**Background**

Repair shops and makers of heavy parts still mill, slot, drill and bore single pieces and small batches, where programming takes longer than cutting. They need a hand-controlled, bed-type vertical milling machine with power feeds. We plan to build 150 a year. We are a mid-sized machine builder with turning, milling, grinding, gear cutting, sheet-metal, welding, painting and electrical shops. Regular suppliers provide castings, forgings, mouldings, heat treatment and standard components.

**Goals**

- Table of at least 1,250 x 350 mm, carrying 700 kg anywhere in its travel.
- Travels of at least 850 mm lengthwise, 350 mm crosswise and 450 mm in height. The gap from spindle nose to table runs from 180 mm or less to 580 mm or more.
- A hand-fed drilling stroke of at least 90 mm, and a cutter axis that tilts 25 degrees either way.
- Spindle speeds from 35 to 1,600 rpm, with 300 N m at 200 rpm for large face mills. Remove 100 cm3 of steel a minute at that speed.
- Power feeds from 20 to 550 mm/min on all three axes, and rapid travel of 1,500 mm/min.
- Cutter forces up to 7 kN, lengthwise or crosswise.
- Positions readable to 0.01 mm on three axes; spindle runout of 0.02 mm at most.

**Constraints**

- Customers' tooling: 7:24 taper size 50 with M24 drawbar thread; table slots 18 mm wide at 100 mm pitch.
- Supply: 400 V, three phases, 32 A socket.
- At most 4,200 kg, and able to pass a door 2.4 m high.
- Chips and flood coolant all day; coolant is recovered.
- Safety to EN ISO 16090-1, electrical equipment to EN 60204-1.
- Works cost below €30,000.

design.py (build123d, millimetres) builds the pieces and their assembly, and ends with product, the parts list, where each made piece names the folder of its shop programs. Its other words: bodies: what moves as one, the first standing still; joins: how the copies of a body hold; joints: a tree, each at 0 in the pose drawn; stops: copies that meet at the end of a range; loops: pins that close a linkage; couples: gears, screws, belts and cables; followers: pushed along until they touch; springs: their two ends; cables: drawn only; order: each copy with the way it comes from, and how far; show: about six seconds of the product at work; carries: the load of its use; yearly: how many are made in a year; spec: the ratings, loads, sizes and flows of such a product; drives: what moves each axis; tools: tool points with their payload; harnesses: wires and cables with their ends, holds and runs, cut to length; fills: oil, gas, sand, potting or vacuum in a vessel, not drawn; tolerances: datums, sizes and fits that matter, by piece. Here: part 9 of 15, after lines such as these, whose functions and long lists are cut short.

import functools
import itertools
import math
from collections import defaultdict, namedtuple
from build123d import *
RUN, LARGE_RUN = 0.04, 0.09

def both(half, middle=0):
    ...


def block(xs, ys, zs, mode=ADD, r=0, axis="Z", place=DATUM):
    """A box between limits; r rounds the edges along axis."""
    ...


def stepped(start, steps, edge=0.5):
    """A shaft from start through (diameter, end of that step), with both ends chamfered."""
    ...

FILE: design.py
def make_isolator_handle():
    with BuildPart() as handle:
        stepped(-18, [(15, -15.1), (12 - RUN, 6.1), (50, 16)])
        block(both(30), both(7), (15, 36), r=5)
    return handle.part
